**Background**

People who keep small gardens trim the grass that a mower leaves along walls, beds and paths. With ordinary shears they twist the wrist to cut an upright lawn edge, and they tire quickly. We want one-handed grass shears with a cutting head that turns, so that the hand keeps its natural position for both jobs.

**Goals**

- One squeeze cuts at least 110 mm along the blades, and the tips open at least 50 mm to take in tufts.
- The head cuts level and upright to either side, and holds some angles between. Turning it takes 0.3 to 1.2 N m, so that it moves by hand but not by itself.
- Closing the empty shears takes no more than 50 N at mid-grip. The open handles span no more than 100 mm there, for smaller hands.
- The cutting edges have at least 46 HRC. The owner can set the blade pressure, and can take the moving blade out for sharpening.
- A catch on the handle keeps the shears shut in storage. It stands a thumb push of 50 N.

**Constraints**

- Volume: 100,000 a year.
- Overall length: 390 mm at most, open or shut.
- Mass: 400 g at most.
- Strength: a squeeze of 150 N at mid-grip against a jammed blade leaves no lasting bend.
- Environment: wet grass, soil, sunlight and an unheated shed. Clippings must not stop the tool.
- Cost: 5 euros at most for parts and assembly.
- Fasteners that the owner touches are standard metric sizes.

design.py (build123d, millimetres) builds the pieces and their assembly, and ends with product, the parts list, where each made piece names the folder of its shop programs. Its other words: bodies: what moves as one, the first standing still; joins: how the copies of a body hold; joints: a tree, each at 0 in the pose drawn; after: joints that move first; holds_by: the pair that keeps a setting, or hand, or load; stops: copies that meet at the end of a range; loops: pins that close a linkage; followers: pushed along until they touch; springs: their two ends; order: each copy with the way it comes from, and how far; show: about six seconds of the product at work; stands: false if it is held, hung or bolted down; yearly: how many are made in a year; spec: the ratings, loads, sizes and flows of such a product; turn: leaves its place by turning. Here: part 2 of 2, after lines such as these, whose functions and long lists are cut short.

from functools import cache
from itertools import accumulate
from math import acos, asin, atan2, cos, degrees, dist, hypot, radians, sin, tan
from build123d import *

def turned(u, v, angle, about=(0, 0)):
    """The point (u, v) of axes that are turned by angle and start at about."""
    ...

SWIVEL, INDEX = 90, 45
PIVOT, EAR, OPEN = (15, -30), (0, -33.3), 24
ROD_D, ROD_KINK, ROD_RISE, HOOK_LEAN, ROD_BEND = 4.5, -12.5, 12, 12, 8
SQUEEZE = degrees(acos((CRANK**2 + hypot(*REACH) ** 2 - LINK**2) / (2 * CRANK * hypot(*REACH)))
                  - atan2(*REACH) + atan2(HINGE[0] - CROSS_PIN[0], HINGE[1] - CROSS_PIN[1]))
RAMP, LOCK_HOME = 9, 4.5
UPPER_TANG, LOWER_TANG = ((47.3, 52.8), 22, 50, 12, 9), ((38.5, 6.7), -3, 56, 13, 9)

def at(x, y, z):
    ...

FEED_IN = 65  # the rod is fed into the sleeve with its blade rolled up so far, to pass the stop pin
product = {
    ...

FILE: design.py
    "order": [  # the pads are moulded in place, coupling and nut are screwed on, and the return spring goes in squeezed
        {"put": ["Frame-1"]},
        {"group": "fixed", "steps": [{"put": ["Fixed blade-1"]}, {"put": ["Stop pin-1"], "from": [0, 0, 1], "travel": 15}]},
        {"group": "head", "steps": [{"put": ["Swivel block-1"]}, {"put": ["Detent spring-1"], "from": [0, 1, 0], "travel": 12},
                                    {"put": ["@fixed"], "path": [[0, 4, 0], [0, 0, -30]]}, {"put": ["Detent ball-1"], "from": [0, 1, 0], "travel": 8}]},
        {"put": ["@head"], "from": [0, -1, 0], "travel": 20},
        {"put": ["Wave washer-1"], "from": [0, 1, 0], "travel": 5},
        {"put": ["Swivel washer-1"], "from": [0, 1, 0], "travel": 5},
        {"put": ["Sleeve-1"], "from": [0, -1, 0], "travel": 20},
        {"group": "cutter", "steps": [{"put": ["Moving blade-1"]}, {"put": ["Shoe-1"], "from": [0, 0, 1], "travel": 10}, {"put": ["Slide pad-1"], "from": [0, 0, -1], "travel": 10},
                                      {"put": ["Pull rod-1"], "from": [0, *turned(0, 1, -HOOK_LEAN)], "travel": 10}]},
        {"put": ["@cutter"], "turn": {"at": at(0, 0, 0), "axis": [0, -1, 0], "angle": FEED_IN}, "from": [0, -1, 0], "travel": 30},
        {"put": ["Pivot stud-1"], "from": [0, 0, 1], "travel": 30},
        {"put": ["Stud nut-1"], "from": [0, 0, -1], "travel": 10},
        {"put": ["Pressure spring-1"], "from": [0, 0, 1], "travel": 30},
        {"put": ["Spring cap-1"], "from": [0, 0, 1], "travel": 30},
        {"put": ["Dome nut-1"], "from": [0, 0, 1], "travel": 15},
        {"put": ["Coupling-1"], "from": [0, 1, 0], "travel": 35},
        {"put": ["Lever-1"], "from": [0, 1, 0], "travel": 40},
        {"put": ["Cross pin-1"], "from": [-1, 0, 0], "travel": 20},
        {"put": ["Clip-1"], "from": [0, 0, 1], "travel": 8},
        {"put": ["Washer-1"], "from": [-1, 0, 0], "travel": 10},
        {"put": ["Handle rivet-1"], "from": [-1, 0, 0], "travel": 20},
        {"group": "upper", "steps": [{"put": ["Upper grip-1"]}, {"put": ["Upper pad-1"], "from": [0, 0, 1], "travel": 30}]},
        {"put": ["@upper"], "from": [0, *turned(1, 0, UPPER_TANG[1])], "travel": 90},
        {"group": "lower", "steps": [{"put": ["Lower grip-1"]}, {"put": ["Lower pad-1"], "from": [0, 0, -1], "travel": 30}]},
        {"put": ["@lower"], "from": [0, *turned(1, 0, LOWER_TANG[1])], "travel": 70},
        {"put": ["Lock washer-1"], "from": [1, 0, 0], "travel": 10},
        {"put": ["Lock spring-1"], "from": [1, 0, 0], "travel": 10},
        {"put": ["Lock pin-1"], "from": [1, 0, 0], "travel": 30},
        {"put": ["Lock button-1"], "from": [-1, 0, 0], "travel": 15},
        {"put": ["Return spring-1"], "from": [1, 0, 0], "travel": 25},
    ],
    "show": [*({"move": {"squeeze": squeeze, "swivel": swivel}, "seconds": 0.7} for squeeze, swivel in
               ((SQUEEZE, 0), (0, 0), (SQUEEZE, 0), (0, 0), (0, -SWIVEL), (SQUEEZE, -SWIVEL), (0, -SWIVEL), (SQUEEZE, -SWIVEL))),
             {"move": {"lock": LOCK_HOME}, "seconds": 0.7}],

    "spec": {"size": [None, 345, None], "grams": 357, "use": "held, outdoor", "loads": [{"joint": "squeeze", "newtons": 150}, {"joint": "cut", "newtons": 60}, {"joint": "lock", "newtons": 50}],
             "work": [{"drive": "squeeze", "by": "hand", "out": "cut", "travel": OPEN, "newtons": 2000}]},
}
